Subject: Power supply for our new rack server

Our next rack server has to keep running when a power supply fails. It carries two plug-in supplies that share the load, and a technician must be able to change either one while the other runs, with one hand and no tools. We need about 200,000 supplies a year. Cost matters, but this is a mid-priced product, not the cheapest on the market.

Each supply delivers 870 W at 12.2 V. It takes 100 to 240 V mains through a C14 inlet at the front and may draw 12 A at most.

The bay is bare metal, 69 mm wide and 80 mm high inside. Distances in depth are measured forward from the front face of your seated plug:
- The bay's front edge is at 225 mm. Nothing may stand more than 40 mm in front of it.
- The plug has a nose 61 x 14 mm, six 30 A blades and 24 signal pins at 2.54 mm. It sits midway across the bay, its centre 10 mm above the floor.
- A key 6 mm wide hangs 3.5 mm from the ceiling, centred 35 mm from the left wall, and reaches forward to 36 mm.
- A slot in the left wall is there to hold the unit. It is 12 mm high and 10 mm long, centred 30 mm above the floor, with its front edge at 220 mm.

The unit must stay in under a 70 N pull until it is released. Releasing it should take no more than 20 N, at a point marked in orange, our colour for parts that are changed live. Keep the mass under 1.5 kg.

Cooling air comes from inside the server at up to 35 °C and must leave at the front, no more than 20 K warmer.

A test pin 15 mm long, pushed through any opening in the front face, must not reach live metal. Mains and output need 6.4 mm between them along any surface. Radio noise must not escape round the case; the bay's right wall and ceiling are free for contact.

## Design

**What the bay leaves me**

I set x = 0 at the front face, z = 0 under the floor and y = 0 on the right-hand wall, which I call the near wall. The left wall is the far one. A case 68 x 79 mm leaves 1 mm in each direction. It is 200 mm long, and the plug's nose ends at x = 224.5.

The output is 870 / 12.2 = 71 A. I allow 100 W of loss at 100 V, the worst mains, so the input is 970 / 100 = 9.7 A. For handling I size to 80 N on the grip, a little over the 70 N asked.

**Which end gets the fan**

At 15 K rise, 100 W needs 100 / (1.15 x 1,005 x 15) = 5.8 l/s. My first thought is a fan at the front, blowing out. But the C14 flange is 24 mm high, and 60 + 24 = 84 mm does not fit in 79, before grip and latch have any room. A 40 mm fan would fit over or under the inlet, with 0.44 of the face area, and would crowd the grip. So a 60 x 38 mm fan goes at the back, above the plug, and pushes air toward the handle. It gives 50 CFM, or 23.6 l/s, in free air, four times the need; what remains against the resistance inside has to be measured.

The fan also settles the sheet. Its panel has side flanges inside the case walls, with clinch nuts whose heads are 1.5 mm thick. With 1 mm sheet the space between the heads is 68 - 2 x 3.5 = 61 mm, and the 60 mm fan passes. With 1.5 mm sheet it would be 59 mm. Base, cover and fan panel are therefore 1 mm galvanised DX51D.

The front panel is different. The snap-in inlet wants a 1.5 mm panel, and this panel also carries the handle while being full of vents. I make it of 1.5 mm S355, which has a guaranteed yield point, where DX51D has none. Its vents are 5 mm square at 6.5 mm pitch, so the undisturbed field is 25 / 42.25 = 59% open.

**Holding and letting go**

A lever with a pivot and a coil spring would hold the unit, but that is three pieces where one can do. I use a single leaf of 301 spring steel, 0.8 mm thick and 26 mm wide, riveted inside the far wall. Two bent wings form a catch 2 mm proud of the wall, with a ramp toward the connector and a square end toward the handle. The bay presses on that square end outside the line of the leaf, so a pull turns the leaf outward against the wall and cannot unhook it.

The thumb pushes at x = -18, and the first rivet is at x = 48, so the arm is 66 mm. At 15 N the tab moves about 15 x 66³ / (3 x 190,000 x 1.11) = 6.8 mm, and the catch comes in about 3 mm. It is free at about 10 N. A notch in the front panel stops the leaf after 3.8 mm of travel there, at about 15 N. Stress at the rivet hole is 15 x 66 / 2.55 = 390 MPa. A 1 mm leaf would be 1.95 times as stiff and come free only at 19 to 20 N, which leaves nothing of the 20 N allowed.

The catch must not lose its hold when the case sits to the right in the bay. A pad embossed 0.5 mm high on the near wall, almost opposite the catch, limits the gap on the left to 0.5 mm there, so with the case flat on the bay's floor at least 1.5 mm stays in the slot.

The orange tab, PC-ABS, is moulded over the leaf's end. The technician squeezes it toward a fixed handle of PA6-GF30 and pulls with the same hand. The handle's bar is 6 mm square with a groove each side. As a simple beam over 27 mm it sees 80 x 27 / 4 = 540 N mm, about 16 MPa.

In the plug the contacts are stepped: three ground blades 9 mm long, three power blades 7.5, signals 6 and one enable pin 4.5. Ground makes first, and on the way out the enable pin parts first and shuts the output off before the blades separate.

**Closing the shield**

Conductive foam on the outside would be rubbed along the bay at every swap. Instead, two strips of 0.2 mm spring steel lie inside the cover and the near wall, each pushing five domed fingers 1.8 mm out through windows. With a gap of 0.5 to 1 mm every finger is pressed. Each is rooted on its connector side, so the bay's edge meets the root first and never the free tip.

**Live metal in a small box**

The bridge rectifier, boost stage and half bridge shed 16 + 12 + 4 + 4 + 4 = 40 W into one extruded heat sink along the near wall. Its fins stand high, in the clear air above the capacitors, which, like the chokes and the controllers, aren't in the model yet. The sink is tied to the rectified mains, at 340 V, so it starts 19 mm behind the front face: 15 for the pin and 4 of air. A 0.4 mm polycarbonate liner covers the floor, runs up the walls and folds over the sink. Under the main board the cropped leads end 3.1 mm above the film.

The transformer straddles the barrier, with its mains and output pin rows 32 mm apart. The mains filter has its own board on the far wall and the controllers stand upright on a third, so the main board keeps its area for power. Two tinned copper plates, 7 x 2.5 mm, carry the output: 71 / 17.5 = 4.1 A/mm², under my limit of 5.

**Making 200,000 a year**

The sheet pieces and the latch leaf run in progressive dies; this asks for bend radii near one thickness in the case and four in the spring leaf, and pressed-in nuts, standoffs or studs wherever the sheet needs a thread. Finger strips are blanked, then domed. Handle and tab are injection-moulded with 1° of draft. The heat sink is sawn from an extrusion, then drilled and tapped. Liner and label are cut on steel-rule dies. Fan, inlet, plug, transformer and electronic components are bought.

Assembly starts with the base: standoffs, earth stud, one finger strip and the earth terminal. The front panel, with handle, inlet and lamp, is riveted in. The latch slides in through the panel's notch and is riveted. The liner follows, then the complete main board slides in from the connector end and is screwed down. The fan and lamp are plugged in before the filter board covers their sockets. The cover drops on, slides 5 mm toward the handle so that three hooks go under the near wall's lip, and takes two screws. Label and cord strap come last.

**Check against the brief**

- Bay: met. The case is 68.5 mm over its pad and 79.1 over the label; catch and fingers spring in. The key has 1 mm of air below it with the unit on the floor.
- Front projection: met by the unit itself, 35 mm with the cord strap wound on the handle; the mains cord's own plug stays open: a straight one may pass 40 mm, so an angled one must be chosen and measured.
- No tools, orange release: met. One hand: thumb and finger can do it, but the pull of the plug's contacts is to be tested.
- Release force: met by calculation, about 15 N at the stop.
- 70 N pull: the handle's bar has ample margin, 16 MPa against about 100 for moist PA6-GF30; the catch, the handle's screws and the vented panel behind them are to be tested.
- Test pin: met, with 4 mm to spare before the heat sink; the inlet's terminals, 16 mm back, are in insulating sleeves.
- Mass: 1.3 kg estimated, to be weighed.
- 870 W, and 12 A at most: the bus plates are sized for it, the boards' copper has still to be drawn and sized, and I expect 9.7 A; both to be tested.
- Air rise: 15 K planned, to be tested.
- 6.4 mm between mains and output: I estimate 8 mm on the boards and 9 over the transformer core, to be measured. The lamp's lead passes less than 2 mm from the live sink, so its double insulation must be rated for that.
- Radio noise: contact is assured, leakage to be tested.
- Cost: not costed; quotes are needed before release.
- Load sharing and live swap: not shown; the sharing control and the MOSFETs that part a failed supply from the common 12 V must be designed in.

The weak spots are these. The fan's guard is only 32% open over the rear face, as its openings are all centred within the fan's bore; if the air's rise passes 20 K, a wire guard must replace it. I estimate the heat sink at about 95 °C with 35 °C air; the junction temperatures on it must be worked out. A finger pressed flush stops 0.3 mm short of the liner, and the tolerances there need adding up. The handle's opening is 21 mm high, and the strap takes part of its depth, so it is a grip for a finger, not a hand; if one finger can't draw the plug, the handle's feet must move apart.

design.py (build123d, millimetres) builds the pieces and their assembly, and ends with product, the parts list, where each made piece names the folder of its shop programs. Its other words: bodies: what moves as one, the first standing still; joins: how the copies of a body hold; joints: a tree, each at 0 in the pose drawn; stops: copies that meet at the end of a range; cables: drawn only; order: each copy with the way it comes from, and how far; show: about six seconds of the product at work; part_of: the larger machine; in_place: wound, tied or threaded where it sits; limbs: a latch, tab or flap that bends as part of its piece; yearly: how many are made in a year; spec: the ratings, loads, sizes and flows of such a product; tools: tool points with their payload. Part 1 of 2:

FILE: design.py
"""870 W hot-swap server power supply. Handle at x = 0, output connector toward +x, near wall at y = 0."""
from math import cos, hypot, radians, sin, tan

from build123d import *


# Case
L, W, H = 200, 68, 79
T, BEND_R = 1, 1
EAR_END, EAR_H = 211.5, 21.5  # guards the connector
FAR_H, SKIRT_Z = 76.5, 66.5  # top of the far wall, foot of the cover's skirt
LEDGE_Z, COVER_GAP = SKIRT_Z - 0.1, 0.5  # the end panels' flanges carry the skirt, so the cover slides clear over the panels
LIP_W, LIP_X, NOTCH_Z = 5, (22, 192), 75.5  # the near wall's lip, which carries the cover
HOOK_X = [28 + 65.5 * i for i in range(3)]
NOTCH_L, HOOK_L, HOOK_Z, HOOK_Y, RELIEF = 12, 6.5, 72.5, 1.2, 2
TOE_L, TOE_Z, TOE_LEAD, COVER_SLIDE = 4, 76.3, 1, 5  # each hook's toe slides under the lip
CORNER_X, CORNER_Z = 193.5, 75
FOLD_X, FOLD_W, FOLD_Z = 198.5, 44, 72
KEY_X, KEY_Y, KEY_W = 187, 33.5, 8  # keying notch
KEY_Z = H - 3.5
COVER_SLOT = (4, 43.5, 1.5, 7.5)
WALL_SLOTS = [(61, 69, 11, 2.5), (88.5, 39.5, 10, 2)]
PAD_AT, PAD_SIZE, PAD_H = (6, 52), (5, 6, 1.5), 0.5  # guide pad on the near wall
VENT, VENT_PITCH, VENT_R = 5, 6, 0.5
PANEL_T, PANEL_R, VENT_GRID = 1.5, 1.2, (9, 11)  # the vent panel carries the handle
LIVE_X = 19  # nothing live lies nearer to the vents' face: a test pin 15 long, and 4 of air
VENT_FLANGE, VENT_RIVET_X = 9.5, 5.3

# EMI fingers
FINGERS, FINGER_PITCH, FINGER_W, STRIP_T = 5, 11.6, 7.4, 0.2
WINDOW_X, WINDOW = 32.3, (14.6, 8.6)
DOME_X, DOME_D, DOME_H, DOME_FOOT_R = 33, 11.4, 2.8, 4 * STRIP_T
STRIP_X, STRIP_W, FINGER_X, FINGER_GAP, SLOT_X = (10.5, 58), 54, (26, 46), 1, 23
STRIP_RIVETS = [(14.3, y * FINGER_PITCH) for y in (-1.5, 1.5)] + [(54, y * FINGER_PITCH) for y in (-2, 0, 2)]
STRIP_Y, STRIP_Z = 36, 32.6

# Fasteners
RIVET_D, RIVET_HOLE, RIVET_HEAD, PANEL_RIVET_HEAD = 2, 2.1, 3.5, 3
SINK_HEAD, SINK_HOLE = 5.4, 4  # undercut countersunk M3: its head is 0.7 high and stays within the wall
M3, M3_CLEAR, CASE_SCREW_L, CLINCH_HOLE, STANDOFF_H, STUD_D = 3, 3.2, 4, 4.2, 6, 4
WASHER_D, WASHER_T, BOARD_SCREW_L, DEVICE_SCREW_L = 6, 1.3, 8, 10  # screws with a captive spring washer and plain washer

# Handle, strap and label
HANDLE_Y, HANDLE_Z, HANDLE_SPAN, HANDLE_REACH, HANDLE_BAR, HANDLE_R = 17, H / 2, 27, 34, 6, 10
GROOVE_W, GROOVE_D, FOOT_L, PILOT_D, DRAFT = 2.4, 1.7, 11, 2.4, 1
STRAP_L, STRAP_W, STRAP_T = 19, 19, 1.5
LABEL_X, LABEL_Y, LABEL_STEP, LABEL_T = (60, 184.5), (5.7, 63), (6, 5), 0.1

# Latch
TAB_X, TAB_H, TAB_T, TAB_R, LATCH_Z = (-27, -9), 20, 4.4, 4, 29.5
LEAF_T, LEAF_R, LEAF_W, LEAF_X, LEAF_END_W = 0.8, 3.2, 26, (-24.5, 60), 15
JOGGLE_X, JOGGLE, LEAF_RIVET_X, KEY_HOLES, KEY_HOLE_D = -2, 5, (48, 56), (-13, -20), 3
CATCH_X, CATCH_LAND, CATCH_W, CATCH_WING, CATCH_ANGLE = (5, 12), 1.5, 10, 4.4, 45  # stands 2 proud of the far wall
CATCH_BEND = (LEAF_R + LEAF_T / 2) * tan(radians(CATCH_ANGLE / 2))
CATCH_WINDOW = (CATCH_X[0] - 1.2, CATCH_X[1] + 1.2), (-7, 7)
FLEX_X, FLEX_ANGLE = 40, 5.5  # 15 N on the tab draws the catch in by 2.9
LEAF_Y = W - T - LEAF_T / 2
LATCH_STOP_Y = LEAF_Y - LEAF_T / 2 - FLEX_X * sin(radians(FLEX_ANGLE))

# Fan 60 x 38 with ribbed corners, holes on a 50 square
FAN, FAN_T, FAN_PITCH, FAN_HOLE, FAN_FLANGE, FAN_RIB, FAN_BORE, FAN_HUB, FAN_BLADES = 60, 38, 50, 4.3, 4, 8.6, 57, 31, 7
FAN_X, FAN_Z, FAN_SCREW_D, FAN_SCREW_L, FAN_PANEL_X = 195.5, KEY_Z - FAN / 2, 4.8, 12, 182

# IEC 60320 C14 inlet, status lamp and earth stud
INLET_Y, INLET_Z, INLET_CUT, INLET_FLANGE, INLET_DEPTH, INLET_RECESS = 42.5, 59, (27.5, 20), (31, 24), 16, (24.25, 16.3)
INLET_PINS, FLAT_TAB, SLEEVE_L = [(-7, -2, 13), (7, -2, 13), (0, 2, 16)], (0.8, 6.3, 8), 19
LAMP_AT, LAMP_D, LAMP_L = (HANDLE_Y, 72), 5, 10
STUD_AT, EARTH_ANGLE, TERMINAL_L = (16, 52), 40, 11.8

PITCH = 2.54
PLUG_X, PLUG_W, PLUG_Z, PLUG_BACK = (212, 224.5), 61, (3, 17), 197
PLUG_EAR, PLUG_WALL, PLUG_SCREWS = (8, 4), 1.5, [(205, 8), (205, 60)]  # screwed through its ears and the board to the floor
BLADE_Y, BLADE_TAIL_X = [13.5 + 2 * PITCH * i for i in range(6)], [201.5 + PITCH * i for i in range(4)]
SIGNAL_Y = [42.9 + PITCH * i for i in range(6)]

# Boards, liner and what stands on the main board
PCB_T, MAIN_X, MAIN_Y, LEAD_OUT = 1.6, (3.5, 211.5), (4, 64), 1.5  # all leads are cropped to LEAD_OUT
MAINS_EDGE, STEP_X, LEAD_IN = 6, 128, 3  # the mains side leaves room for the wall's fingers and the liner
DECK = STANDOFF_H + PCB_T  # top of the main board
MAIN_SCREWS = [(8.5, 10), (8.5, 60), (101, 10)]
FILTER_X, FILTER_Z, FILTER_SCREWS, SPACER_D, SPACER_H = (38, 156), (46, 76), [(43.5, 61), (150.5, 61)], 5.5, 5
MAINS_IN, MAINS_OUT, WIRE_HOLE = [(50, 71), (50, 51)], [(151, 71), (151, 51)], 2.15
TAB_FOOT, TAB_PIN, TAB_HOLE = 2, 1, 1.4  # the push-on tabs at MAINS_OUT
MAINS_LINK, FAN_PLUG, LAMP_PLUG = [(32.8, 40.5), (33, 28.5)], (141, 50.5), (150, 50.5)
CONTROL_X, CONTROL_Z, CONTROL_Y = (55.5, 157), (8, 44.5), 63.2
HEADER_X = [63 + PITCH * i for i in (*range(-1, 8), 9, 10, 13, 22, *range(29, 35))]  # gaps for creepage
HEADER_Y, HEADER_Z, PIN = 60.2, 12, 0.64
BRACE_X, BRACE_Y, BRACE_Z, BRACE_T, BRACE_PIN, BRACE_HOLE = (57.5, 155), (56.5, HEADER_Y), (HEADER_Z, 32), 0.8, 1.2, 1.6
FILM_T, FILM_R, LINER_X, LINER_Y, LINER_H, LINER_HOLE = 0.4, 1, (12, 198), (4.8, 65.3), (74.2, 76), 6
ROOF_END, ROOF_Y = 97, 33  # a pressed finger's tip swings in by 3.1, and stops short of the liner's wall and roof
SINK_X, SINK_Y, SPINE, SINK_FOOT, REBATE_H = (LIVE_X, 95), 7, 6, 4.5, 2.5
FINS, FIN_T, FIN_L, FIN_PITCH, FIN_Z = 8, 1.2, 17, 3.5, 38.5  # the fins stand in the clear air above capacitors and choke
SINK_PIN_X, SINK_PIN_D, SINK_PIN_DEPTH = (21.5, 42, 83), 2, 6
# Fully insulated packages, screwed straight to the sink on grease. Leads: along and out from the sink; TO-220F's drain is formed forward
GBU = {"w": 22, "t": 3.5, "tab": 3.5, "screw_z": 18, "hole": 1.6, "leads": [(2 * PITCH * i, 2.3) for i in (-1.5, -0.5, 0.5, 1.5)]}
TO3PF = {"w": 15.5, "t": 5.5, "tab": 3, "screw_z": 25, "hole": 1.5, "leads": [(5.45 * i, 3.3) for i in (-1, 0, 1)]}
TO220F = {"w": 10.2, "t": 4.5, "tab": 3, "screw_z": 15.5, "hole": 1.1, "leads": [(-PITCH, 2.8), (0, 6.8), (PITCH, 2.8)]}
TO220F_2 = {**TO220F, "leads": TO220F["leads"][::2]}
DEVICES = {"D1": (31, GBU), "Q1": (51.5, TO3PF), "D2": (66, TO220F_2), "Q2": (77.5, TO220F), "Q3": (89, TO220F)}
XFMR_AT, XFMR_CORE, XFMR_COIL_D, XFMR_ROW = (119, 26), (26, 35, 35), 31, 16  # PQ35/35
XFMR_LIFT, XFMR_RAIL = 3, (5, 9)  # the way from mains to output over the core is 9 long
PRIMARY_Y, SECONDARY_Y, XFMR_TAB = (-8, 8), (-11.5, 0, 11.5), (1.5, 8)
PLATE_L, PLATE_H, PLATE_T, PLATE_LEG = 38, 7, 2.5, 8
PLATE_AT = [(162.5, 26), (176.5, 16)]  # 12 V, ground

CUT = Mode.SUBTRACT
UP, DOWN = (Align.CENTER, Align.CENTER, Align.MIN), (Align.CENTER, Align.CENTER, Align.MAX)


def near(x, z, y=0):
    return Location((x, y, z), (90, 0, 0))


def far(x, z, y=W):
    return Location((x, y, z), (-90, 0, 0))


def rear(y, z, x=0):
    return Plane((x, y, z), (0, -1, 0), (-1, 0, 0)).location


def on_sink(ref):
    return Pos(DEVICES[ref][0], SINK_Y + SPINE, DECK)


def drilled(places, d):
    return [(x, y, d, d) for x, y in places]


# Places of fasteners, z outward
TOP_STRIP, WALL_STRIP = Pos(0, STRIP_Y, H - T), near(0, STRIP_Z, T)
TOP_RIVETS = [TOP_STRIP * Pos(x, y, T) for x, y in STRIP_RIVETS]
WALL_RIVETS = [WALL_STRIP * Pos(x, y, T) for x, y in STRIP_RIVETS]
PANEL_RIVETS = [near(VENT_RIVET_X, 13), near(VENT_RIVET_X, 68.7), far(VENT_RIVET_X, 12.5), far(VENT_RIVET_X, 60)]
LEAF_RIVETS = [far(x, LATCH_Z) for x in LEAF_RIVET_X]
PANEL_SCREWS = [near(187, EAR_H), far(187, EAR_H), far(187, 61)]
COVER_SCREWS = [far(14, 71.5), far(170, 71.5)]
SPACER_SCREWS = [far(x, z) for x, z in FILTER_SCREWS]
CASE_SCREWS = PANEL_SCREWS + COVER_SCREWS + SPACER_SCREWS
CLINCH_NUTS = [p * Pos(0, 0, -2 * T) * Rot(180, 0, 0) for p in PANEL_SCREWS + COVER_SCREWS]  # z inward
STANDOFFS = [Pos(x, y) for x, y in MAIN_SCREWS + PLUG_SCREWS]  # z inward
FAN_CORNERS = [(y * FAN_PITCH / 2, z * FAN_PITCH / 2) for y in (-1, 1) for z in (-1, 1)]
FAN_FACE = Plane((FAN_X, W / 2, FAN_Z), (0, 1, 0), (1, 0, 0))
HANDLE_FEET = [(HANDLE_Y, HANDLE_Z + s * HANDLE_SPAN / 2) for s in (-1, 1)]
SINK_PINS = [(x, SINK_Y + SINK_FOOT / 2) for x in SINK_PIN_X]

# The boards' holes for the pieces that are soldered in: x, y, size along x, size along y
TAB_HOLES = [drilled([(x - PITCH, z), (x + PITCH, z)], TAB_HOLE) for x, z in MAINS_OUT]
BRACE_HOLES = drilled([(x, z) for x in BRACE_X for z in BRACE_Z], BRACE_HOLE)
LEADS = {ref: drilled([(x + u, SINK_Y + SPINE + v) for u, v in package["leads"]], package["hole"]) for ref, (x, package) in DEVICES.items()}
LEADS["T1"] = [(XFMR_AT[0] - XFMR_ROW, XFMR_AT[1] + y, 1.4, 1.4) for y in PRIMARY_Y] + [
    (XFMR_AT[0] + XFMR_ROW, XFMR_AT[1] + y, XFMR_TAB[0] + 0.2, XFMR_TAB[1] + 0.2) for y in SECONDARY_Y]
LEADS["J2"] = [(x, y, 1.4, 1.4) for y in BLADE_Y for x in BLADE_TAIL_X] + [(x, y, 0.8, 0.8) for y in SIGNAL_Y for x in BLADE_TAIL_X]
LEADS["J3"] = [(x, HEADER_Y, 1, 1) for x in HEADER_X]
for n, (x, y) in enumerate(PLATE_AT, 1):
    LEADS[f"W{n}"] = [(x + s * (PLATE_L - PLATE_LEG) / 2, y, PLATE_LEG + PLATE_T, PLATE_T + 0.2) for s in (-1, 1)]
LEADS["HS1"] = drilled(SINK_PINS, SINK_PIN_D + 0.3)
LEADS["MP1"] = drilled([(x, y) for x in BRACE_X for y in BRACE_Y], BRACE_HOLE)


def rect(u, v, r=0, mode=Mode.ADD):
    """A rectangle between the limits u and v, in the sketch at hand."""
    with Locations((sum(u) / 2, sum(v) / 2)):
        size = abs(u[1] - u[0]), abs(v[1] - v[0])
        RectangleRounded(*size, r, mode=mode) if r else Rectangle(*size, mode=mode)


def about(middle, size):
    return middle - size / 2, middle + size / 2


def folded(points, t=T, r=BEND_R):
    """The section of a folded sheet, from the corners of its middle line."""
    with BuildSketch() as section:
        with BuildLine():
            FilletPolyline(*points, radius=r + t / 2)
        trace(line_width=t)
    return section.sketch


def countersinks(places, head, hole):
    with Locations(*places):
        CounterSinkHole(hole / 2, head / 2, T, 90)


def nut_holes(screws):
    """Holes for clinch nuts, in a sheet that lies just inside the case wall."""
    with Locations(*screws):
        Hole(CLINCH_HOLE / 2, 2 * T)


def finger_windows(plane):
    with BuildSketch() as windows:
        with Locations((WINDOW_X, 0)), GridLocations(1, FINGER_PITCH, 1, FINGERS):
            RectangleRounded(*WINDOW, 0.5)
    return extrude(plane * windows.sketch, T, mode=CUT)


def make_base():
    with BuildPart() as base:
        with BuildSketch(Plane.YZ):
            add(folded([(LIP_W, H - 1.5 * T), (T / 2, H - 1.5 * T), (T / 2, T / 2), (W - T / 2, T / 2), (W - T / 2, FAR_H)]))
        extrude(amount=EAR_END)
        with BuildSketch(Plane.XZ):
            rect((L, EAR_END), (EAR_H, H))
        extrude(amount=-W, mode=CUT)
        with BuildSketch(Plane.XZ):  # gaps in the lip
            rect((0, LIP_X[0]), (NOTCH_Z, H))
            for x in HOOK_X:
                rect((x, x + NOTCH_L), (NOTCH_Z, H))
            rect((LIP_X[1], L), (CORNER_Z - 0.3, H))
        extrude(amount=-LIP_W, mode=CUT)
        with BuildSketch(Plane.XZ):  # by the handle the wall runs straight up to the cover
            rect((0, LIP_X[0] - RELIEF), (NOTCH_Z, H - T))
        extrude(amount=-T)
        with BuildSketch(Plane.XZ):
            for x, z, l, h in WALL_SLOTS:
                rect(about(x, l), about(z, h), 0.5)
        extrude(amount=-T, mode=CUT)
        with BuildSketch(Plane.XZ.offset(-W)):  # the catch's window
            rect(CATCH_WINDOW[0], [LATCH_Z + z for z in CATCH_WINDOW[1]], 0.5)
        extrude(amount=T, mode=CUT)
        finger_windows(WALL_STRIP)
        for y, mode in ((-PAD_H, Mode.ADD), (T - PAD_H, CUT)):  # embossed guide pad
            with BuildSketch(Plane(near(*PAD_AT, y))):
                RectangleRounded(*PAD_SIZE)
            extrude(amount=-PAD_H, taper=-45, mode=mode)
        countersinks(WALL_RIVETS + LEAF_RIVETS, RIVET_HEAD, RIVET_HOLE)
        countersinks(PANEL_RIVETS, PANEL_RIVET_HEAD, RIVET_HOLE)
        countersinks(CASE_SCREWS, SINK_HEAD, SINK_HOLE)
        with Locations(*STANDOFFS):
            Hole(CLINCH_HOLE / 2, T)
        with Locations(far(*STUD_AT)):
            Hole(STUD_D / 2, T)
    return base.part


def make_cover():
    mid, root = H - T / 2, HOOK_Y + T + BEND_R + 0.5
    with BuildPart() as cover:
        with BuildSketch(Plane.YZ):
            add(folded([(0, mid), (W - 1.5 * T, mid), (W - 1.5 * T, SKIRT_Z)]))
        extrude(amount=L)
        with BuildSketch(Plane.XY.offset(H)):  # outline: the edge along the lip, and a relief at each bend
            rect((LIP_X[0], CORNER_X), (0, T))
            for x in HOOK_X:
                rect((x - TOE_L - T, x), (0, 1.7))
                rect((x - RELIEF, x + HOOK_L + T), (0, root))
                rect((x, x + NOTCH_L + 0.5), (root - 1.2, root))
            rect((LIP_X[1], L), (0, T + BEND_R + 0.5))
            rect((0, RELIEF), (W - 2 * T - BEND_R, W))
            rect((FOLD_X - T - BEND_R - 0.5, L), about(W / 2, FOLD_W + 2 * T))
            x, y, l, w = COVER_SLOT
            rect(about(x, l), about(y, w), 0.5)
        extrude(amount=SKIRT_Z - H, mode=CUT)
        for x in HOOK_X:
            with BuildSketch(Plane.YZ.offset(x + 0.3)):
                add(folded([(root, mid), (HOOK_Y + T / 2, mid), (HOOK_Y + T / 2, HOOK_Z)]))
            extrude(amount=HOOK_L - 0.3)
            with BuildSketch(Plane.XZ.offset(-HOOK_Y)) as toe:
                rect((x - TOE_L, x + HOOK_L), (HOOK_Z, TOE_Z))
                chamfer(toe.vertices().group_by(Axis.X)[0], TOE_LEAD)
            extrude(amount=-T)
        with BuildSketch(Plane.YZ.offset(CORNER_X)):
            add(folded([(T + BEND_R + 0.5, mid), (T / 2, mid), (T / 2, CORNER_Z)]))
        extrude(amount=L - CORNER_X)
        with BuildSketch(Plane.XZ.offset(-W / 2)):
            add(folded([(FOLD_X - T - BEND_R - 0.5, mid), (FOLD_X - T / 2, mid), (FOLD_X - T / 2, FOLD_Z)]))
        extrude(amount=FOLD_W / 2, both=True)
        with BuildSketch(Plane.XY.offset(H)):
            rect((KEY_X, L + T), about(KEY_Y, KEY_W), 0.5)
        extrude(amount=FOLD_Z - H, mode=CUT)
        finger_windows(TOP_STRIP)
        countersinks(TOP_RIVETS, RIVET_HEAD, RIVET_HOLE)
        nut_holes(COVER_SCREWS)
    return cover.part


def vents():
    """The limits in y and z of each vent. They stop short of the inlet, the lamp, the handle's feet and the latch's notch."""
    kept = [((INLET_Y, INLET_Z), INLET_CUT), (LAMP_AT, (LAMP_D, LAMP_D)), ((W, LATCH_Z), (2 * (W - LATCH_STOP_Y), LEAF_W + 1))]
    kept += [(foot, (VENT, VENT - 1)) for foot in HANDLE_FEET]
    for cell in GridLocations(VENT + PANEL_T, VENT + PANEL_T, *VENT_GRID).local_locations:
        u, v = about(W / 2 + cell.position.X, VENT), about(H / 2 + cell.position.Y, VENT)
        for (y, z), (w, h) in kept:
            (left, right), (low, high) = about(y, w + 2 * PANEL_T), about(z, h + 2 * PANEL_T)
            if left < u[1] and right > u[0] and low < v[1] and high > v[0]:
                rests = [((u[0], left), v), ((right, u[1]), v), (u, (v[0], low)), (u, (high, v[1]))]
                u, v = max(rests, key=lambda r: (r[0][1] - r[0][0]) * (r[1][1] - r[1][0]))
        if min(u[1] - u[0], v[1] - v[0]) > VENT / 2:
            yield u, v


def make_vent_panel():
    x, y, edge, play = PANEL_T / 2, T + PANEL_T / 2, T + PANEL_T + PANEL_R, 0.2
    with BuildPart() as panel:
        with BuildSketch(Plane.XY.offset(T + play)):
            add(folded([(VENT_FLANGE, y), (x, y), (x, W - y), (VENT_FLANGE, W - y)], PANEL_T, PANEL_R))
        extrude(amount=H - 2 * T - play - COVER_GAP)
        with BuildSketch(Plane.YZ):  # the flanges clear the base's bends and the skirt; the notch stops the latch
            rect((0, edge), (0, 2 * T + BEND_R))
            rect((W - edge, W), (0, 2 * T + BEND_R))
            rect((W - edge, W), (LEDGE_Z, H))
            rect((LATCH_STOP_Y, W + T), about(LATCH_Z, LEAF_W + 1), 0.5)
        extrude(amount=VENT_FLANGE, mode=CUT)
        with BuildSketch(Plane.YZ):
            for u, v in vents():
                rect(u, v, PANEL_T / 2)
            with Locations((INLET_Y, INLET_Z)):
                RectangleRounded(*INLET_CUT, 1)
            with Locations(LAMP_AT):
                Circle(LAMP_D / 2)
            with Locations(*HANDLE_FEET):
                Circle(M3_CLEAR / 2)
        extrude(amount=PANEL_T, mode=CUT)
        with Locations(*PANEL_RIVETS):
            Hole(RIVET_HOLE / 2, T + PANEL_T)
    return panel.part


def make_fan_panel():
    x, edge, foot = FAN_X + T / 2, 2 * T + BEND_R, FAN_Z - FAN / 2 - 0.5
    cells = [p.position for p in GridLocations(VENT_PITCH, VENT_PITCH, 9, 9).local_locations]
    with BuildPart() as panel:
        with BuildSketch(Plane.XY.offset(foot)):
            add(folded([(FAN_PANEL_X, 1.5 * T), (x, 1.5 * T), (x, W - 1.5 * T), (FAN_PANEL_X, W - 1.5 * T)]))
        extrude(amount=H - T - COVER_GAP - foot)
        with BuildSketch(Plane.YZ.offset(FAN_PANEL_X)):  # the flanges end under the lip and the skirt; the notch passes the bay's key
            rect(about(KEY_Y, KEY_W + 1), (KEY_Z, H), 0.5)
            rect((0, edge), (LEDGE_Z, H))
            rect((W - edge, W), (LEDGE_Z, H))
        extrude(amount=L - FAN_PANEL_X, mode=CUT)
        with BuildSketch(FAN_FACE):
            with Locations(*[c for c in cells if hypot(c.X, c.Y) < FAN_BORE / 2]):
                RectangleRounded(VENT, VENT, VENT_R)
            with Locations(*FAN_CORNERS):
                Circle(FAN_SCREW_D / 2 + 0.1)
        extrude(amount=T, mode=CUT)
        nut_holes(PANEL_SCREWS)
    return panel.part

def domed_sheet(z):
    """All that lies under the finger strip's face at height z, before it is trimmed."""
    ball = (DOME_D**2 / 4 + DOME_H**2) / (2 * DOME_H)
    with BuildPart() as dome:
        with Locations((0, 0, DOME_H - ball)):
            Sphere(ball + z, rotation=(0, 90, 0))
        with Locations((0, 0, z)):
            Box(2 * DOME_D, 2 * DOME_D, 2 * ball, align=DOWN)
        fillet(dome.edges().filter_by(GeomType.CIRCLE).filter_by_position(Axis.Z, z - 0.01, z + 0.01), DOME_FOOT_R - z)
        Box(2 * DOME_D, FINGER_W + FINGER_GAP + STRIP_T + 2 * z, 2 * DOME_D, mode=Mode.INTERSECT)  # the webs between the fingers stay flat
    with BuildPart() as form:
        with Locations((DOME_X, 0)), GridLocations(1, FINGER_PITCH, 1, FINGERS):
            add(dome.part)
        split(bisect_by=Plane.XY.offset(z))
        with BuildSketch(Plane.XY.offset(z)):
            rect((0, 2 * DOME_X), about(0, STRIP_W + 16))
        extrude(amount=-10)
    return form.part


def finger_strip_outline():
    with BuildSketch() as outline:
        rect(STRIP_X, about(0, STRIP_W), 1)
        for i in range(FINGERS):
            y = (i - FINGERS // 2) * FINGER_PITCH
            rect((SLOT_X, FINGER_X[1]), about(y, FINGER_PITCH), mode=CUT)
            rect((FINGER_X[0], FINGER_X[1] + 2), about(y, FINGER_W), 1)
        for y in (-1.5, -0.5, 0.5, 1.5):  # webs between the fingers
            rect((SLOT_X, FINGER_X[1]), about(y * FINGER_PITCH, FINGER_PITCH - FINGER_W - 2 * FINGER_GAP))
        with Locations(*STRIP_RIVETS):
            Circle(RIVET_HOLE / 2, mode=CUT)
    return outline.sketch


def make_finger_strip():
    with BuildPart() as strip:
        add(domed_sheet(0))
        add(domed_sheet(-STRIP_T), mode=CUT)
        extrude(finger_strip_outline(), 2 * DOME_H, both=True, mode=Mode.INTERSECT)
    return strip.part


def make_latch_leaf():
    end_y, a = LEAF_Y - JOGGLE, radians(CATCH_ANGLE)
    with BuildPart() as leaf:
        with BuildSketch():
            add(folded([(LEAF_X[1], LEAF_Y), (JOGGLE_X, LEAF_Y), (JOGGLE_X - JOGGLE, end_y), (LEAF_X[0], end_y)], LEAF_T, LEAF_R))
        extrude(amount=LEAF_W / 2, both=True)
        with BuildSketch(Plane.XZ):
            rect(*CATCH_WINDOW, 0.5)
            for s in (-1, 1):  # the end narrows inside the tab
                rect((LEAF_X[0], TAB_X[1]), (s * LEAF_END_W / 2, s * LEAF_W))
            with Locations(*[(x, 0) for x in KEY_HOLES]):
                Circle(KEY_HOLE_D / 2)
            with Locations(*[(x, 0) for x in LEAF_RIVET_X]):
                Circle(RIVET_HOLE / 2)
        extrude(amount=-W, mode=CUT)
        for s in (-1, 1):  # the catch: two wings, with a ramp toward the connector and a square end from the leaf to their tips
            way = Vector(0, sin(a), -s * cos(a))
            root = Vector(0, LEAF_Y, s * CATCH_W / 2)
            with BuildSketch(Plane.YZ.offset(CATCH_X[0])):
                add(folded([(LEAF_Y, s * LEAF_W / 2), (root.Y, root.Z), tuple(root + way * CATCH_WING)[1:]], LEAF_T, LEAF_R))
            extrude(amount=CATCH_X[1] - CATCH_X[0])
            with BuildSketch(Plane(root, (1, 0, 0), Vector(1, 0, 0).cross(way))):
                Polygon((CATCH_X[1], CATCH_BEND), (CATCH_X[1], CATCH_WING), (CATCH_X[0] + CATCH_LAND, CATCH_WING), align=None)
            extrude(amount=LEAF_T, both=True, mode=CUT)
    return leaf.part


def make_release_tab():
    with BuildPart() as tab:
        with BuildSketch(Plane.XZ.offset(JOGGLE - LEAF_Y)) as face:
            rect(TAB_X, about(0, TAB_H))
            fillet(face.vertices().group_by(Axis.X)[0], TAB_R)
        extrude(amount=TAB_T / 2, both=True, taper=DRAFT)
        add(make_latch_leaf(), mode=CUT)  # moulded over the leaf and through its two holes
    return tab.part


def handle_outline(width, start):
    """A U of that width along the middle of the handle's bar."""
    x, z = HANDLE_BAR / 2 - HANDLE_REACH, HANDLE_SPAN / 2
    return folded([(start, -z), (x, -z), (x, z), (start, z)], width, HANDLE_R - HANDLE_BAR / 2 - width / 2)


def make_handle():
    with BuildPart() as handle:
        with BuildSketch(Plane.XZ):
            add(handle_outline(HANDLE_BAR, 1))
        extrude(amount=HANDLE_BAR / 2, both=True, taper=DRAFT)
        split(bisect_by=Plane.YZ, keep=Keep.BOTTOM)
        for s in (-1, 1):  # a groove each side keeps the walls even
            with BuildSketch(Plane.XZ.offset(s * HANDLE_BAR / 2)):
                add(handle_outline(GROOVE_W, -FOOT_L))
            extrude(amount=-s * GROOVE_D, taper=DRAFT, mode=CUT)
            fillet(handle.edges(Select.LAST).group_by(Axis.Y)[0 if s < 0 else -1], 0.6)
        with Locations(*[Location((0, 0, s * HANDLE_SPAN / 2), (0, 90, 0)) for s in (-1, 1)]):
            Hole(PILOT_D / 2, FOOT_L - 1.5)
    return handle.part


def make_strap():
    with BuildPart() as strap:
        with BuildSketch(), Locations((STRAP_L / 2 - HANDLE_REACH - STRAP_T, 0)):
            RectangleRounded(STRAP_L, HANDLE_BAR + 2 * STRAP_T, STRAP_T + 0.2)
            RectangleRounded(STRAP_L - 2 * STRAP_T, HANDLE_BAR, 0.2, mode=CUT)
        extrude(amount=STRAP_W / 2, both=True)
    return strap.part


def make_label():
    with BuildPart() as label:
        with BuildSketch() as face:
            rect(LABEL_X, LABEL_Y)
            rect((LABEL_X[0], LABEL_X[0] + LABEL_STEP[0]), (LABEL_Y[1] - LABEL_STEP[1], LABEL_Y[1]), mode=CUT)
            fillet(face.vertices(), 1)
        extrude(amount=LABEL_T)
    return label.part


def make_liner():
    z, side, flap_x = T + FILM_T / 2, FILM_R + FILM_T / 2, LINER_X[1] - 3
    with BuildPart() as liner:
        with BuildSketch(Plane.YZ.offset(LINER_X[0])):
            add(folded([(ROOF_Y, LINER_H[0]), (LINER_Y[0], LINER_H[0]), (LINER_Y[0], z), (LINER_Y[1], z), (LINER_Y[1], LINER_H[1])], FILM_T, FILM_R))
        extrude(amount=flap_x - LINER_X[0])
        with BuildSketch():  # the near wall and its roof end past the heat sink, the far wall past the filter
            rect((ROOF_END, L), (0, LINER_Y[0] + side))
            rect((FILTER_X[1] + 3, L), (LINER_Y[1] - side, W))
        extrude(amount=H, mode=CUT)
        with BuildSketch(Plane.XY.offset(H / 2)):
            rect((ROOF_END, L), (0, ROOF_Y))
        extrude(amount=H, mode=CUT)
        with BuildSketch(Plane.XZ.offset(-W)):  # room for the latch and the earth stud
            rect((0, FILTER_X[0] - 4), (LATCH_Z - LEAF_W / 2 - 1, H))
        extrude(amount=W / 3, mode=CUT)
        with BuildSketch(Plane.XZ.offset(-sum(LINER_Y) / 2)):  # a flap stops the air from running back under the board
            add(folded([(flap_x, z), (LINER_X[1], z), (LINER_X[1], STANDOFF_H - 0.3)], FILM_T, FILM_R))
        extrude(amount=(LINER_Y[1] - LINER_Y[0]) / 2 - side, both=True)
        with Locations(*[p for p in STANDOFFS + SPACER_SCREWS if LINER_X[0] < p.position.X < LINER_X[1]]):
            Hole(LINER_HOLE / 2, STANDOFF_H)
    return liner.part


def board_outline(u, v):
    with BuildSketch() as outline:
        rect(u, v, 1)
    return outline.sketch


def main_outline():
    (x0, x1), (y0, y1) = MAIN_X, MAIN_Y
    with BuildSketch() as outline:
        Polygon((x0, MAINS_EDGE), (STEP_X - MAINS_EDGE + y0, MAINS_EDGE), (STEP_X, y0), (x1, y0), (x1, y1), (x0, y1), align=None)
        chamfer(outline.vertices().group_by(Axis.X)[0], LEAD_IN)
        fillet(outline.vertices(), 1)
    return outline.sketch


def board(outline, holes):
    with BuildPart() as bare:
        with BuildSketch():
            add(outline)
            for x, y, l, w in holes:
                with Locations((x, y)):
                    Circle(l / 2, mode=CUT) if l == w else SlotOverall(max(l, w), min(l, w), 90 * (w > l), mode=CUT)
        extrude(amount=PCB_T)
    return bare.part


def make_main_board():
    return board(main_outline(), drilled(MAIN_SCREWS + PLUG_SCREWS, M3_CLEAR) + drilled(MAINS_LINK, WIRE_HOLE) + sum(LEADS.values(), []))


def make_filter_board():
    return board(board_outline(FILTER_X, FILTER_Z), drilled(FILTER_SCREWS, CLINCH_HOLE + 0.1) + drilled(MAINS_IN, WIRE_HOLE) + sum(TAB_HOLES, []))


def make_control_board():
    return board(board_outline(CONTROL_X, CONTROL_Z), drilled([(x, HEADER_Z) for x in HEADER_X], 1) + BRACE_HOLES)


def make_brace():
    """A gusset between main board and control board, with two pins in each."""
    front, back, top = BRACE_Y[0] - BRACE_PIN, CONTROL_Y - PCB_T, BRACE_Z[1] + BRACE_PIN
    with BuildPart() as brace:
        with BuildSketch(Plane.YZ):
            Polygon((front, DECK), (back, DECK), (back, top), (back - 3, top), (front, BRACE_Z[0]), align=None)
            for y, z in zip(BRACE_Y, BRACE_Z):
                rect(about(y, BRACE_PIN), (STANDOFF_H - LEAD_OUT, DECK))
                rect((back, CONTROL_Y + 1), about(z, BRACE_PIN))
        extrude(amount=BRACE_T / 2, both=True)
    return brace.part


def sink_section():
    with BuildSketch() as section:
        rect((0, SPINE), (0, FIN_Z + FIN_T + FIN_PITCH * (FINS - 1)))
        rect((SINK_FOOT, SPINE), (0, REBATE_H), mode=CUT)  # keeps the foot clear of the devices' pads
        for i in range(FINS):
            rect((0, SPINE + FIN_L), (FIN_Z + i * FIN_PITCH, FIN_Z + i * FIN_PITCH + FIN_T))
        fillet(section.vertices(), 0.5)
    return section.sketch


def make_pfc_sink():
    with BuildPart() as sink:
        with BuildSketch(Plane.YZ.offset(SINK_X[0])):
            add(sink_section())
        extrude(amount=SINK_X[1] - SINK_X[0])
        with Locations(*[near(x, package["screw_z"]) for x, package in DEVICES.values()]):
            Hole(M3 / 2, SPINE)
        with Locations(*[(x, SINK_FOOT / 2) for x in SINK_PIN_X]):
            Hole(SINK_PIN_D / 2, SINK_PIN_DEPTH + 1)
    return sink.part


def make_bus_plate():
    with BuildPart() as plate:
        with BuildSketch() as face:
            rect(about(0, PLATE_L), (-PCB_T - LEAD_OUT, PLATE_H))
            rect(about(0, PLATE_L - 2 * PLATE_LEG), (-PLATE_H, 0), mode=CUT)
            fillet(face.vertices().group_by(Axis.Y)[-1], 2)
        extrude(amount=PLATE_T)
    return plate.part


# Bought parts: each is drawn by its outside and listed in its main material
def tails(points, d, top):
    """Round leads from the height top down through the main board, whose face is z = 0."""
    with Locations(*[(x, y, top) for x, y in points]):
        Cylinder(d / 2, top + PCB_T + LEAD_OUT, align=DOWN)


def power_device(w, t, tab, screw_z, hole, leads):
    """A power package with its back on y = 0. Its flat leads are drawn round, as wide as their diagonal."""
    row = leads[0][1]
    with BuildPart() as device:
        with BuildSketch(Plane.YZ):
            rect((0, tab), (3, screw_z + 3.5))
            rect((0, t), (3, screw_z - 3.5))
        extrude(amount=w / 2, both=True)
        with Locations(near(0, screw_z)):
            Hole(M3_CLEAR / 2)
        tails(leads, hole - 0.2, 4)
        for x, y in leads:
            with Locations((x, (y + row) / 2, 3.6)):
                Box(1, y - row + 1, 0.8)
    return device.part


def make_transformer_core():
    with BuildPart() as core:
        with Locations((0, 0, XFMR_LIFT)):
            Box(*XFMR_CORE, align=UP)
        with Locations((0, 0, XFMR_LIFT + 5)):
            Cylinder(XFMR_COIL_D / 2, XFMR_CORE[2] - 10, align=UP, mode=CUT)
    return core.part


def make_transformer_coil():
    with BuildPart() as coil:
        with Locations((0, 0, XFMR_LIFT + 5)):
            Cylinder(XFMR_COIL_D / 2, XFMR_CORE[2] - 10, align=UP)
        for s, length in (-1, 2 * PRIMARY_Y[1] + 5), (1, 2 * SECONDARY_Y[2] + XFMR_TAB[1]):  # the bobbin's two pin rails
            with Locations((s * (XFMR_CORE[0] + XFMR_RAIL[0]) / 2, 0)):
                Box(XFMR_RAIL[0], length, XFMR_RAIL[1], align=UP)
        tails([(-XFMR_ROW, y) for y in PRIMARY_Y], 1.2, 0)
        with BuildSketch(), Locations(*[(XFMR_ROW, y) for y in SECONDARY_Y]):
            SlotOverall(*XFMR_TAB[::-1], rotation=90)
        extrude(amount=-PCB_T - LEAD_OUT)
    return coil.part


def make_header():
    with BuildPart() as header:
        with BuildSketch():
            rect((HEADER_X[0] - PITCH / 2, HEADER_X[-1] + PITCH / 2), about(0, PITCH))
        extrude(amount=PITCH)
        with BuildSketch(*[Plane.YZ.offset(x) for x in HEADER_X]):
            rect(about(0, PIN), (-PCB_T - LEAD_OUT, HEADER_Z - DECK))
            rect((-PIN / 2, CONTROL_Y - HEADER_Y + 1), about(HEADER_Z - DECK, PIN))
        extrude(amount=PIN / 2, both=True)
    return header.part


def make_connector():
    with BuildPart() as body:
        with BuildSketch(Plane.XZ.offset(-W / 2)):
            rect((PLUG_BACK, PLUG_X[0]), (DECK, PLUG_Z[1]))
            rect(PLUG_X, PLUG_Z)
        extrude(amount=PLUG_W / 2, both=True)
        with BuildSketch(Plane.XY.offset(DECK + PLUG_EAR[1])):  # low ears behind the nose
            for y in about(W / 2, PLUG_W):
                rect((L, PLUG_X[0]), about(y, 2 * PLUG_EAR[0]))
        extrude(amount=PLUG_Z[1], mode=CUT)
        with Locations(*PLUG_SCREWS):
            Hole(M3_CLEAR / 2)
        with BuildSketch(Plane.YZ.offset(PLUG_X[1])):
            rect(about(W / 2, PLUG_W - 5), (PLUG_Z[0] + PLUG_WALL, PLUG_Z[1] - PLUG_WALL))
        extrude(amount=PLUG_X[0] + 2 - PLUG_X[1], mode=CUT)
        chamfer(body.faces().sort_by(Axis.X)[-1].inner_wires()[0].edges(), 1.2)
        add(make_contacts(), mode=CUT)
    return body.part


def make_contacts():
    floor, z = PLUG_X[0] + 2, sum(PLUG_Z) / 2
    with BuildPart() as contacts:
        for i, y in enumerate(BLADE_Y):  # the three ground blades make first
            with Locations((floor, y, z)):
                Box(9 if i < 3 else 7.5, 1.6, 7, align=(Align.MIN, Align.CENTER, Align.CENTER))
        for i, place in enumerate((floor, y, z + PITCH * (row - 1.5)) for y in SIGNAL_Y for row in range(4)):
            with Locations(place):  # the short enable pin makes last
                Box(6 if i else 4.5, PIN, PIN, align=(Align.MIN, Align.CENTER, Align.CENTER))
        for x, y, d, _ in LEADS["J2"]:
            with Locations((x, y, DECK + 2)):
                Cylinder(d / 2 - 0.1, 2 + PCB_T + LEAD_OUT, align=DOWN)
    return contacts.part


def make_fan_frame():
    """Air flows toward -z; the inlet face is z = 0."""
    with BuildPart() as frame:
        with BuildSketch(Plane.XY, Plane.XY.offset(FAN_FLANGE - FAN_T)):
            RectangleRounded(FAN, FAN, 4.2)
        extrude(amount=-FAN_FLANGE)
        with BuildSketch():
            Circle(FAN / 2 - 0.2)
            for angle in (-45, 45):
                SlotCenterToCenter(hypot(FAN_PITCH, FAN_PITCH), FAN_RIB, angle)
        extrude(amount=-FAN_T)
        Hole(FAN_BORE / 2)
        with Locations(*FAN_CORNERS):
            Hole(FAN_HOLE / 2)
        with BuildSketch(Plane.XY.offset(-FAN_T)):  # motor base on three struts
            Circle(FAN_HUB / 2)
            with PolarLocations(FAN_BORE / 4 + 0.5, 3):
                Rectangle(FAN_BORE / 2, 3)
        extrude(amount=3)
    return frame.part


def make_fan_rotor():
    length = FAN_T - 4.5
    with BuildPart() as rotor:
        with Locations((0, 0, -1 - length / 2)):
            Cylinder(FAN_HUB / 2, length)
            with PolarLocations((FAN_HUB + FAN_BORE) / 4, FAN_BLADES):
                Box(FAN_BORE / 2 - 8, 1.2, length - 8, rotation=(-35, 0, 0))
            Cylinder(FAN_BORE / 2 - 0.8, length, mode=Mode.INTERSECT)
    return rotor.part


def make_inlet():
    floor = 2 - INLET_DEPTH
    with BuildPart() as inlet:
        with BuildSketch():
            RectangleRounded(*INLET_FLANGE, 2)
        extrude(amount=3)
        with BuildSketch():
            RectangleRounded(INLET_CUT[0] - 0.3, INLET_CUT[1] - 0.3, 1.5)
        extrude(amount=-INLET_DEPTH)
        with BuildSketch(Plane.XY.offset(floor)) as recess:
            Rectangle(*INLET_RECESS)
            chamfer(recess.vertices().group_by(Axis.Y)[-1], 5)
        extrude(amount=INLET_DEPTH + 1, mode=CUT)
        for x, y, length in INLET_PINS:
            with Locations((x, y, floor)):
                Box(2, 4, length, align=UP)
            with Locations((x, y, -INLET_DEPTH)):
                Box(*FLAT_TAB, align=DOWN)
        with BuildSketch(Plane.XZ):  # snaps behind the panel
            x = INLET_CUT[0] / 2
            Polygon((x - 0.5, -PANEL_T - 0.05), (x + 1, -PANEL_T - 0.05), (x - 0.5, -PANEL_T - 7), align=None)
            mirror(about=Plane.YZ)
        extrude(amount=4, both=True)
    return inlet.part


def make_receptacle():
    with BuildPart() as receptacle:
        Box(4, 8.5, SLEEVE_L, align=DOWN)
        Box(FLAT_TAB[0] - 0.04, *FLAT_TAB[1:], align=DOWN, mode=CUT)
    return receptacle.part


def make_mains_tab():
    with BuildPart() as tab:
        with BuildSketch(Plane.YZ):
            rect(about(0, FLAT_TAB[1]), (0, TAB_FOOT + FLAT_TAB[2]))
            for y in (-PITCH, PITCH):
                rect(about(y, TAB_PIN), (-PCB_T - 1, 0))
        extrude(amount=FLAT_TAB[0] / 2, both=True)
    return tab.part


def make_ring_terminal():
    with BuildPart() as terminal:
        with BuildSketch():
            Circle(4.25)
            rect((0, 7.6), about(0, 3.4))
            Circle(2.15, mode=CUT)
        extrude(amount=0.8)
        with BuildSketch(Plane.YZ.offset(7)), Locations((0, 2)):  # crimp barrel
            Circle(2)
            Circle(1.2, mode=CUT)
        extrude(amount=4.8)
    return terminal.part


def turned(*outline):
    """A round part from its half section (radius, z)."""
    with BuildPart() as part:
        with BuildSketch(Plane.XZ):
            Polygon(*outline, align=None)
        revolve(axis=Axis.Z)
    return part.part


def rivet(head, grip):
    """Countersunk rivet with a dimpled head, as set."""
    r = RIVET_D / 2
    return turned((0, -0.6), (r - 0.3, -0.5), (r, 0), (head / 2, 0), (r, r - head / 2), (r, -grip), (1.5, -grip), (1.3, -grip - 0.5), (0, -grip - 0.5))


def screw(outline, recess):
    """A cross-recessed screw; the recess is sunk from the top of its head."""
    with BuildPart() as part:
        add(turned(*outline))
        with BuildSketch(Plane.XY.offset(outline[0][1])):
            Rectangle(recess, 0.8)
            Rectangle(0.8, recess)
        extrude(amount=-0.7, mode=CUT)
    return part.part


def pan_screw(d, head, height, length):
    return screw([(0, height), (0.3 * head, height), (head / 2, 0.45 * height), (head / 2, 0), (d / 2, 0), (d / 2, -length), (0, -length)], 0.55 * head)


def ring(bore, d, length):
    return turned((bore / 2, 0), (d / 2, 0), (d / 2, length), (bore / 2, length))

def washer_screw(length):
    """M3 pan head with its two captive washers, which bear on z = 0."""
    washers = turned((0, WASHER_T), (2.8, WASHER_T), (2.8, 0.5), (WASHER_D / 2, 0.5), (WASHER_D / 2, 0), (0, 0))
    return Pos(0, 0, WASHER_T) * pan_screw(M3, 5.6, 2.4, length) + washers


def make_case_screw():
    depth = (SINK_HEAD - SINK_HOLE) / 2
    return screw([(0, 0), (SINK_HEAD / 2, 0), (SINK_HOLE / 2, -depth), (M3 / 2, -depth), (M3 / 2, -CASE_SCREW_L), (0, -CASE_SCREW_L)], 2.8)


def flanged(bore, shank, shank_l, flange, flange_t):
    """A bush or nut whose flange stands on z = 0."""
    return ring(bore, flange, flange_t) + ring(bore, shank, -shank_l)


def make_lamp():
    """Pushed in from inside: its flange bears behind the panel and its barb snaps out in front."""
    r, back = LAMP_D / 2 - 0.05, -PANEL_T - 0.05
    return turned((0, 3), (1.3, 2.7), (r - 0.3, 2), (r + 0.4, 0), (r, 0), (r, back), (r + 0.7, back), (r + 0.7, back - 1), (r - 0.5, back - 1),
                  (r - 0.5, -LAMP_L), (0, -LAMP_L))


def make_lock_nut():
    with BuildPart() as nut:
        with BuildSketch():
            RegularPolygon(3.5, 6, major_radius=False)
        extrude(amount=3.2)
        Cylinder(3.2, 5, align=UP)
        Hole(STUD_D / 2)
    return nut.part


INLET, EARTH, LATCH = rear(INLET_Y, INLET_Z), near(*STUD_AT, W - T), Pos(0, 0, LATCH_Z)
FILTER_Y = W - T - SPACER_H
MAINS_TABS = [near(x, z, FILTER_Y - PCB_T) * Rot(0, 0, 90) for x, z in MAINS_OUT]
RECEPTACLES = [INLET * Pos(x, y, -INLET_DEPTH) for x, y, _ in INLET_PINS] + [p * Pos(0, 0, TAB_FOOT) * Rot(180, 0, 0) for p in MAINS_TABS]

if __name__ == "__main__":
    strip, brace, plate, receptacle, case_screw = make_finger_strip(), make_brace(), make_bus_plate(), make_receptacle(), make_case_screw()
    fet, standoff, clinch_nut = power_device(**TO220F), ring(M3, CLINCH_HOLE, STANDOFF_H), flanged(M3, CLINCH_HOLE, 0.9, 6.3, 1.5)
    sink_pin = Cylinder(SINK_PIN_D / 2 + 0.05, 9, align=DOWN)  # the knurl stands to 2.3 and is drawn smooth
    strip_rivet, panel_rivet, leaf_rivet = rivet(RIVET_HEAD, T + STRIP_T), rivet(PANEL_RIVET_HEAD, T + PANEL_T), rivet(RIVET_HEAD, T + LEAF_T)
    board_screw, device_screw, mains_tab = washer_screw(BOARD_SCREW_L), washer_screw(DEVICE_SCREW_L), make_mains_tab()
    spacer = turned((M3 / 2, PCB_T), (CLINCH_HOLE / 2, PCB_T), (CLINCH_HOLE / 2, 0), (SPACER_D / 2, 0), (SPACER_D / 2, -SPACER_H), (M3 / 2, -SPACER_H))
    handle_screw, fan_screw = pan_screw(2.9, 5.5, 2.4, 9.5), pan_screw(FAN_SCREW_D, 6.6, 1.4, FAN_SCREW_L)
    assembly = Compound(children=[
        Location() * make_base(),  # Base-1
        Location() * make_cover(),  # Cover-1
        Location() * make_vent_panel(),  # Vent panel-1
        Location() * make_fan_panel(),  # Fan panel-1
        *[p * strip for p in (WALL_STRIP, TOP_STRIP)],  # Finger strip
        LATCH * make_latch_leaf(),  # Latch leaf-1
        LATCH * make_release_tab(),  # Release tab-1
        Pos(0, HANDLE_Y, HANDLE_Z) * make_handle(),  # Handle-1
        Pos(0, HANDLE_Y, HANDLE_Z) * make_strap(),  # Cord strap-1
        Pos(0, 0, H) * make_label(),  # Label-1
        Location() * make_liner(),  # Liner-1
        Pos(0, 0, STANDOFF_H) * make_main_board(),  # Main board-1
        near(0, 0, FILTER_Y) * make_filter_board(),  # Filter board-1
        near(0, 0, CONTROL_Y) * make_control_board(),  # Control board-1
        Pos(0, HEADER_Y, DECK) * make_header(),  # Header-1
        *[Pos(x, 0) * brace for x in BRACE_X],  # Brace
        Pos(0, SINK_Y, DECK) * make_pfc_sink(),  # PFC heat sink-1
        *[Pos(x, y, DECK + SINK_PIN_DEPTH) * sink_pin for x, y in SINK_PINS],  # Sink pin
        *[near(x, DECK, y + PLATE_T / 2) * plate for x, y in PLATE_AT],  # Bus plate
        on_sink("D1") * power_device(**GBU),  # Bridge rectifier-1
        on_sink("D2") * power_device(**TO220F_2),  # Boost diode-1
        on_sink("Q1") * power_device(**TO3PF),  # Boost MOSFET-1
        *[on_sink(ref) * fet for ref in ("Q2", "Q3")],  # MOSFET
        *[on_sink(ref) * far(0, p["screw_z"], p["tab"]) * device_screw for ref, (_, p) in DEVICES.items()],  # Device screw
        Pos(*XFMR_AT, DECK) * make_transformer_core(),  # Transformer core-1
        Pos(*XFMR_AT, DECK) * make_transformer_coil(),  # Transformer coil-1
        Location() * make_connector(),  # Output connector-1
        Location() * make_contacts(),  # Output contacts-1
        FAN_FACE.location * make_fan_frame(),  # Fan frame-1
        FAN_FACE.location * make_fan_rotor(),  # Fan rotor-1
        INLET * make_inlet(),  # Inlet-1
        *[p * mains_tab for p in MAINS_TABS],  # Mains tab
        *[p * receptacle for p in RECEPTACLES],  # Receptacle
        rear(*LAMP_AT) * make_lamp(),  # Status lamp-1
        near(*STUD_AT, W) * Cylinder(STUD_D / 2, 8, align=UP),  # Earth stud-1
        EARTH * ring(4.3, 8, 0.5),  # Toothed washer-1
        EARTH * Pos(0, 0, 0.5) * Rot(0, 0, EARTH_ANGLE) * make_ring_terminal(),  # Earth terminal-1
        EARTH * Pos(0, 0, 1.3) * make_lock_nut(),  # Earth nut-1
        *[p * standoff for p in STANDOFFS],  # Standoff
        *[Pos(x, y, DECK) * board_screw for x, y in MAIN_SCREWS],  # Board screw
        *[Pos(x, y, DECK + PLUG_EAR[1]) * device_screw for x, y in PLUG_SCREWS],  # Connector screw
        *[p * clinch_nut for p in CLINCH_NUTS],  # Clinch nut
        *[near(x, z, FILTER_Y) * spacer for x, z in FILTER_SCREWS],  # Spacer
        *[p * case_screw for p in CASE_SCREWS],  # Case screw
        *[Location((PANEL_T, y, z), (0, 90, 0)) * handle_screw for y, z in HANDLE_FEET],  # Handle screw
        *[FAN_FACE.location * Pos(y, z, T) * fan_screw for y, z in FAN_CORNERS],  # Fan screw
        *[p * strip_rivet for p in WALL_RIVETS + TOP_RIVETS],  # Strip rivet
        *[p * panel_rivet for p in PANEL_RIVETS],  # Panel rivet
        *[p * leaf_rivet for p in LEAF_RIVETS],  # Leaf rivet
    ])


def made(folder, material, finish, **more):
    return {"folder": folder, "material": material, "finish": finish, **more}


def bought(name, material, finish, **more):
    return {"bought": name, "material": material, "finish": finish, **more}


def thread(male, d, pitch, start, end):
    return {"male": male, "d": d, "pitch": pitch, "from": list(start), "to": list(end)}


def copies(name, first, last):
    return [f"{name}-{i}" for i in range(first, last + 1)]


def put(names, way, travel=30):
    return {"put": [names] if isinstance(names, str) else names, "from": way, "travel": travel}


def wire(d, colour, *points):
    return {"d": d, "finish": colour + " plastic", "through": [["case", list(at), way] for at, way in points]}


PX, NX, PY, NY, PZ, NZ = [1, 0, 0], [-1, 0, 0], [0, 1, 0], [0, -1, 0], [0, 0, 1], [0, 0, -1]
STEEL, SPRING = "galvanised steel DX51D", "stainless spring steel 301"
FAN_NAME = "fan 60 x 38 12 V 12 W 50 CFM 300 Pa, ball bearings, PWM and tacho"
XFMR_NAME = "ferrite transformer PQ35, 16:1:1, 70 uH, 150 kHz, reinforced insulation, taped core, 7 W loss"
PLUG_NAME = "right-angle power connector, 6 blades of 30 A and 24 signal pins, two mounting ears"
ON_SINK = ["Bridge rectifier-1", "Boost MOSFET-1", "Boost diode-1", "MOSFET-1", "MOSFET-2"]
LINE, NEUTRAL, GROUND, *FILTER_OUT = [(p * Pos(0, 0, -SLEEVE_L)).position for p in RECEPTACLES]
FILTER_IN = [(x, FILTER_Y - PCB_T, z) for x, z in MAINS_IN]
EARTH_END, PLUG_TOP = EARTH * Rot(0, 0, EARTH_ANGLE) * Pos(TERMINAL_L, 0, 2.5), DECK + 6


def captive(length, finish):
    return bought(f"pan head screw M3x{length} with captive spring and plain washers, cross recess", "steel", finish, grams=0.9,
                  threads=[thread(True, M3, 0.5, (0, 0, 0), (0, 0, WASHER_T - length))])


product = {
    "name": "870 W hot-swap server power supply",
    "yearly": 200000,
    "part_of": "rack server",
    "pieces": {
        "Base": made("base", STEEL, "zinc steel"),
        "Cover": made("cover", STEEL, "zinc steel"),
        "Vent panel": made("vent_panel", "structural steel S355", "zinc steel"),
        "Fan panel": made("fan_panel", STEEL, "zinc steel"),
        "Finger strip": made("finger_strip", SPRING, "chrome", flexible=True),
        "Latch leaf": made("latch_leaf", SPRING, "stainless steel"),
        "Release tab": made("release_tab", "PC-ABS V0", "#c4532a plastic"),
        "Handle": made("handle", "PA6-GF30 V0", "black plastic"),
        "Label": made("label", "PET", "white plastic"),
        "Liner": made("liner", "PC V0", "black plastic", flexible=True),  # its floor is self-adhesive
        "Main board": made("main_board", "FR4", "green plastic"),
        "Filter board": made("filter_board", "FR4", "green plastic"),
        "Control board": made("control_board", "FR4", "green plastic"),
        "PFC heat sink": made("pfc_sink", "aluminium 6063-T6", "aluminium",
                              threads=[thread(False, M3, 0.5, (x, SPINE, p["screw_z"]), (x, 0, p["screw_z"])) for x, p in DEVICES.values()]),
        "Brace": made("brace", "brass C260", "tin"),
        "Bus plate": made("bus_plate", "copper", "tin"),
        "Cord strap": bought("hook-and-loop cable tie 19 x 200", "fabric", "black fabric", grams=2),
        "Header": bought("pin header 2.54, angled, 19 pins in 36 places", "brass", "black plastic", grams=2),
        "Sink pin": bought("knurled solder pin 2 x 9, tinned", "brass", "tin", grams=0.2),
        "Bridge rectifier": bought("bridge rectifier GBU, 800 V 15 A, 16 W loss", "epoxy", "black plastic", grams=4),
        "Boost diode": bought("silicon carbide diode TO-220F, 650 V 10 A, 4 W loss", "epoxy", "black plastic", grams=2),
        "Boost MOSFET": bought("MOSFET TO-3PF, fully insulated, 600 V 60 milliohm, 2 K/W, 12 W loss", "epoxy", "black plastic", grams=5),
        "MOSFET": bought("MOSFET TO-220F, 600 V 80 milliohm, 4 W loss", "epoxy", "black plastic", grams=2),
        "Transformer core": bought(XFMR_NAME, "ferrite", "dark grey plastic", grams=73),
        "Transformer coil": bought(XFMR_NAME, "copper", "#e0c040 plastic", grams=60),
        "Output connector": bought(PLUG_NAME, "PBT-GF30 V0", "black plastic", grams=16),
        "Output contacts": bought(PLUG_NAME, "copper", "gold", grams=6),
        "Fan frame": bought(FAN_NAME, "PBT-GF30 V0", "black plastic", grams=75),
        "Fan rotor": bought(FAN_NAME, "PBT-GF30 V0", "black plastic", grams=45),
        "Inlet": bought("IEC appliance inlet C14, 10 A 250 V (15 A at 125 V), snap-in, 1.5 mm panel", "PA6 V0", "black plastic", grams=11),
        "Mains tab": bought("push-on tab 6.3 x 0.8 for circuit boards, two pins at 5.08, tinned", "brass", "tin", grams=0.5),
        "Receptacle": bought("insulated push-on receptacle 6.3, 1.5 mm2", "brass", "blue plastic", grams=1),
        "Status lamp": bought("panel LED 5 mm, green, 12 V, snaps in from behind, with a double-insulated lead", "PC V0", "green plastic", grams=1),
        "Earth stud": {"bought": "STUD M4x8"},
        "Toothed washer": bought("toothed lock washer DIN 6798 M4", "spring steel", "zinc steel", grams=0.1),
        "Earth terminal": bought("crimp ring terminal M4, bare, 1.5-2.5 mm2", "copper", "tin", grams=0.8),
        "Earth nut": {"bought": "ISO10511 M4"},
        "Standoff": {"bought": "STANDOFF M3x6"},
        "Clinch nut": {"bought": "CLINCH M3"},
        "Board screw": captive(BOARD_SCREW_L, "zinc steel"),
        "Device screw": captive(DEVICE_SCREW_L, "zinc steel"),
        "Connector screw": captive(DEVICE_SCREW_L, "blackened steel"),
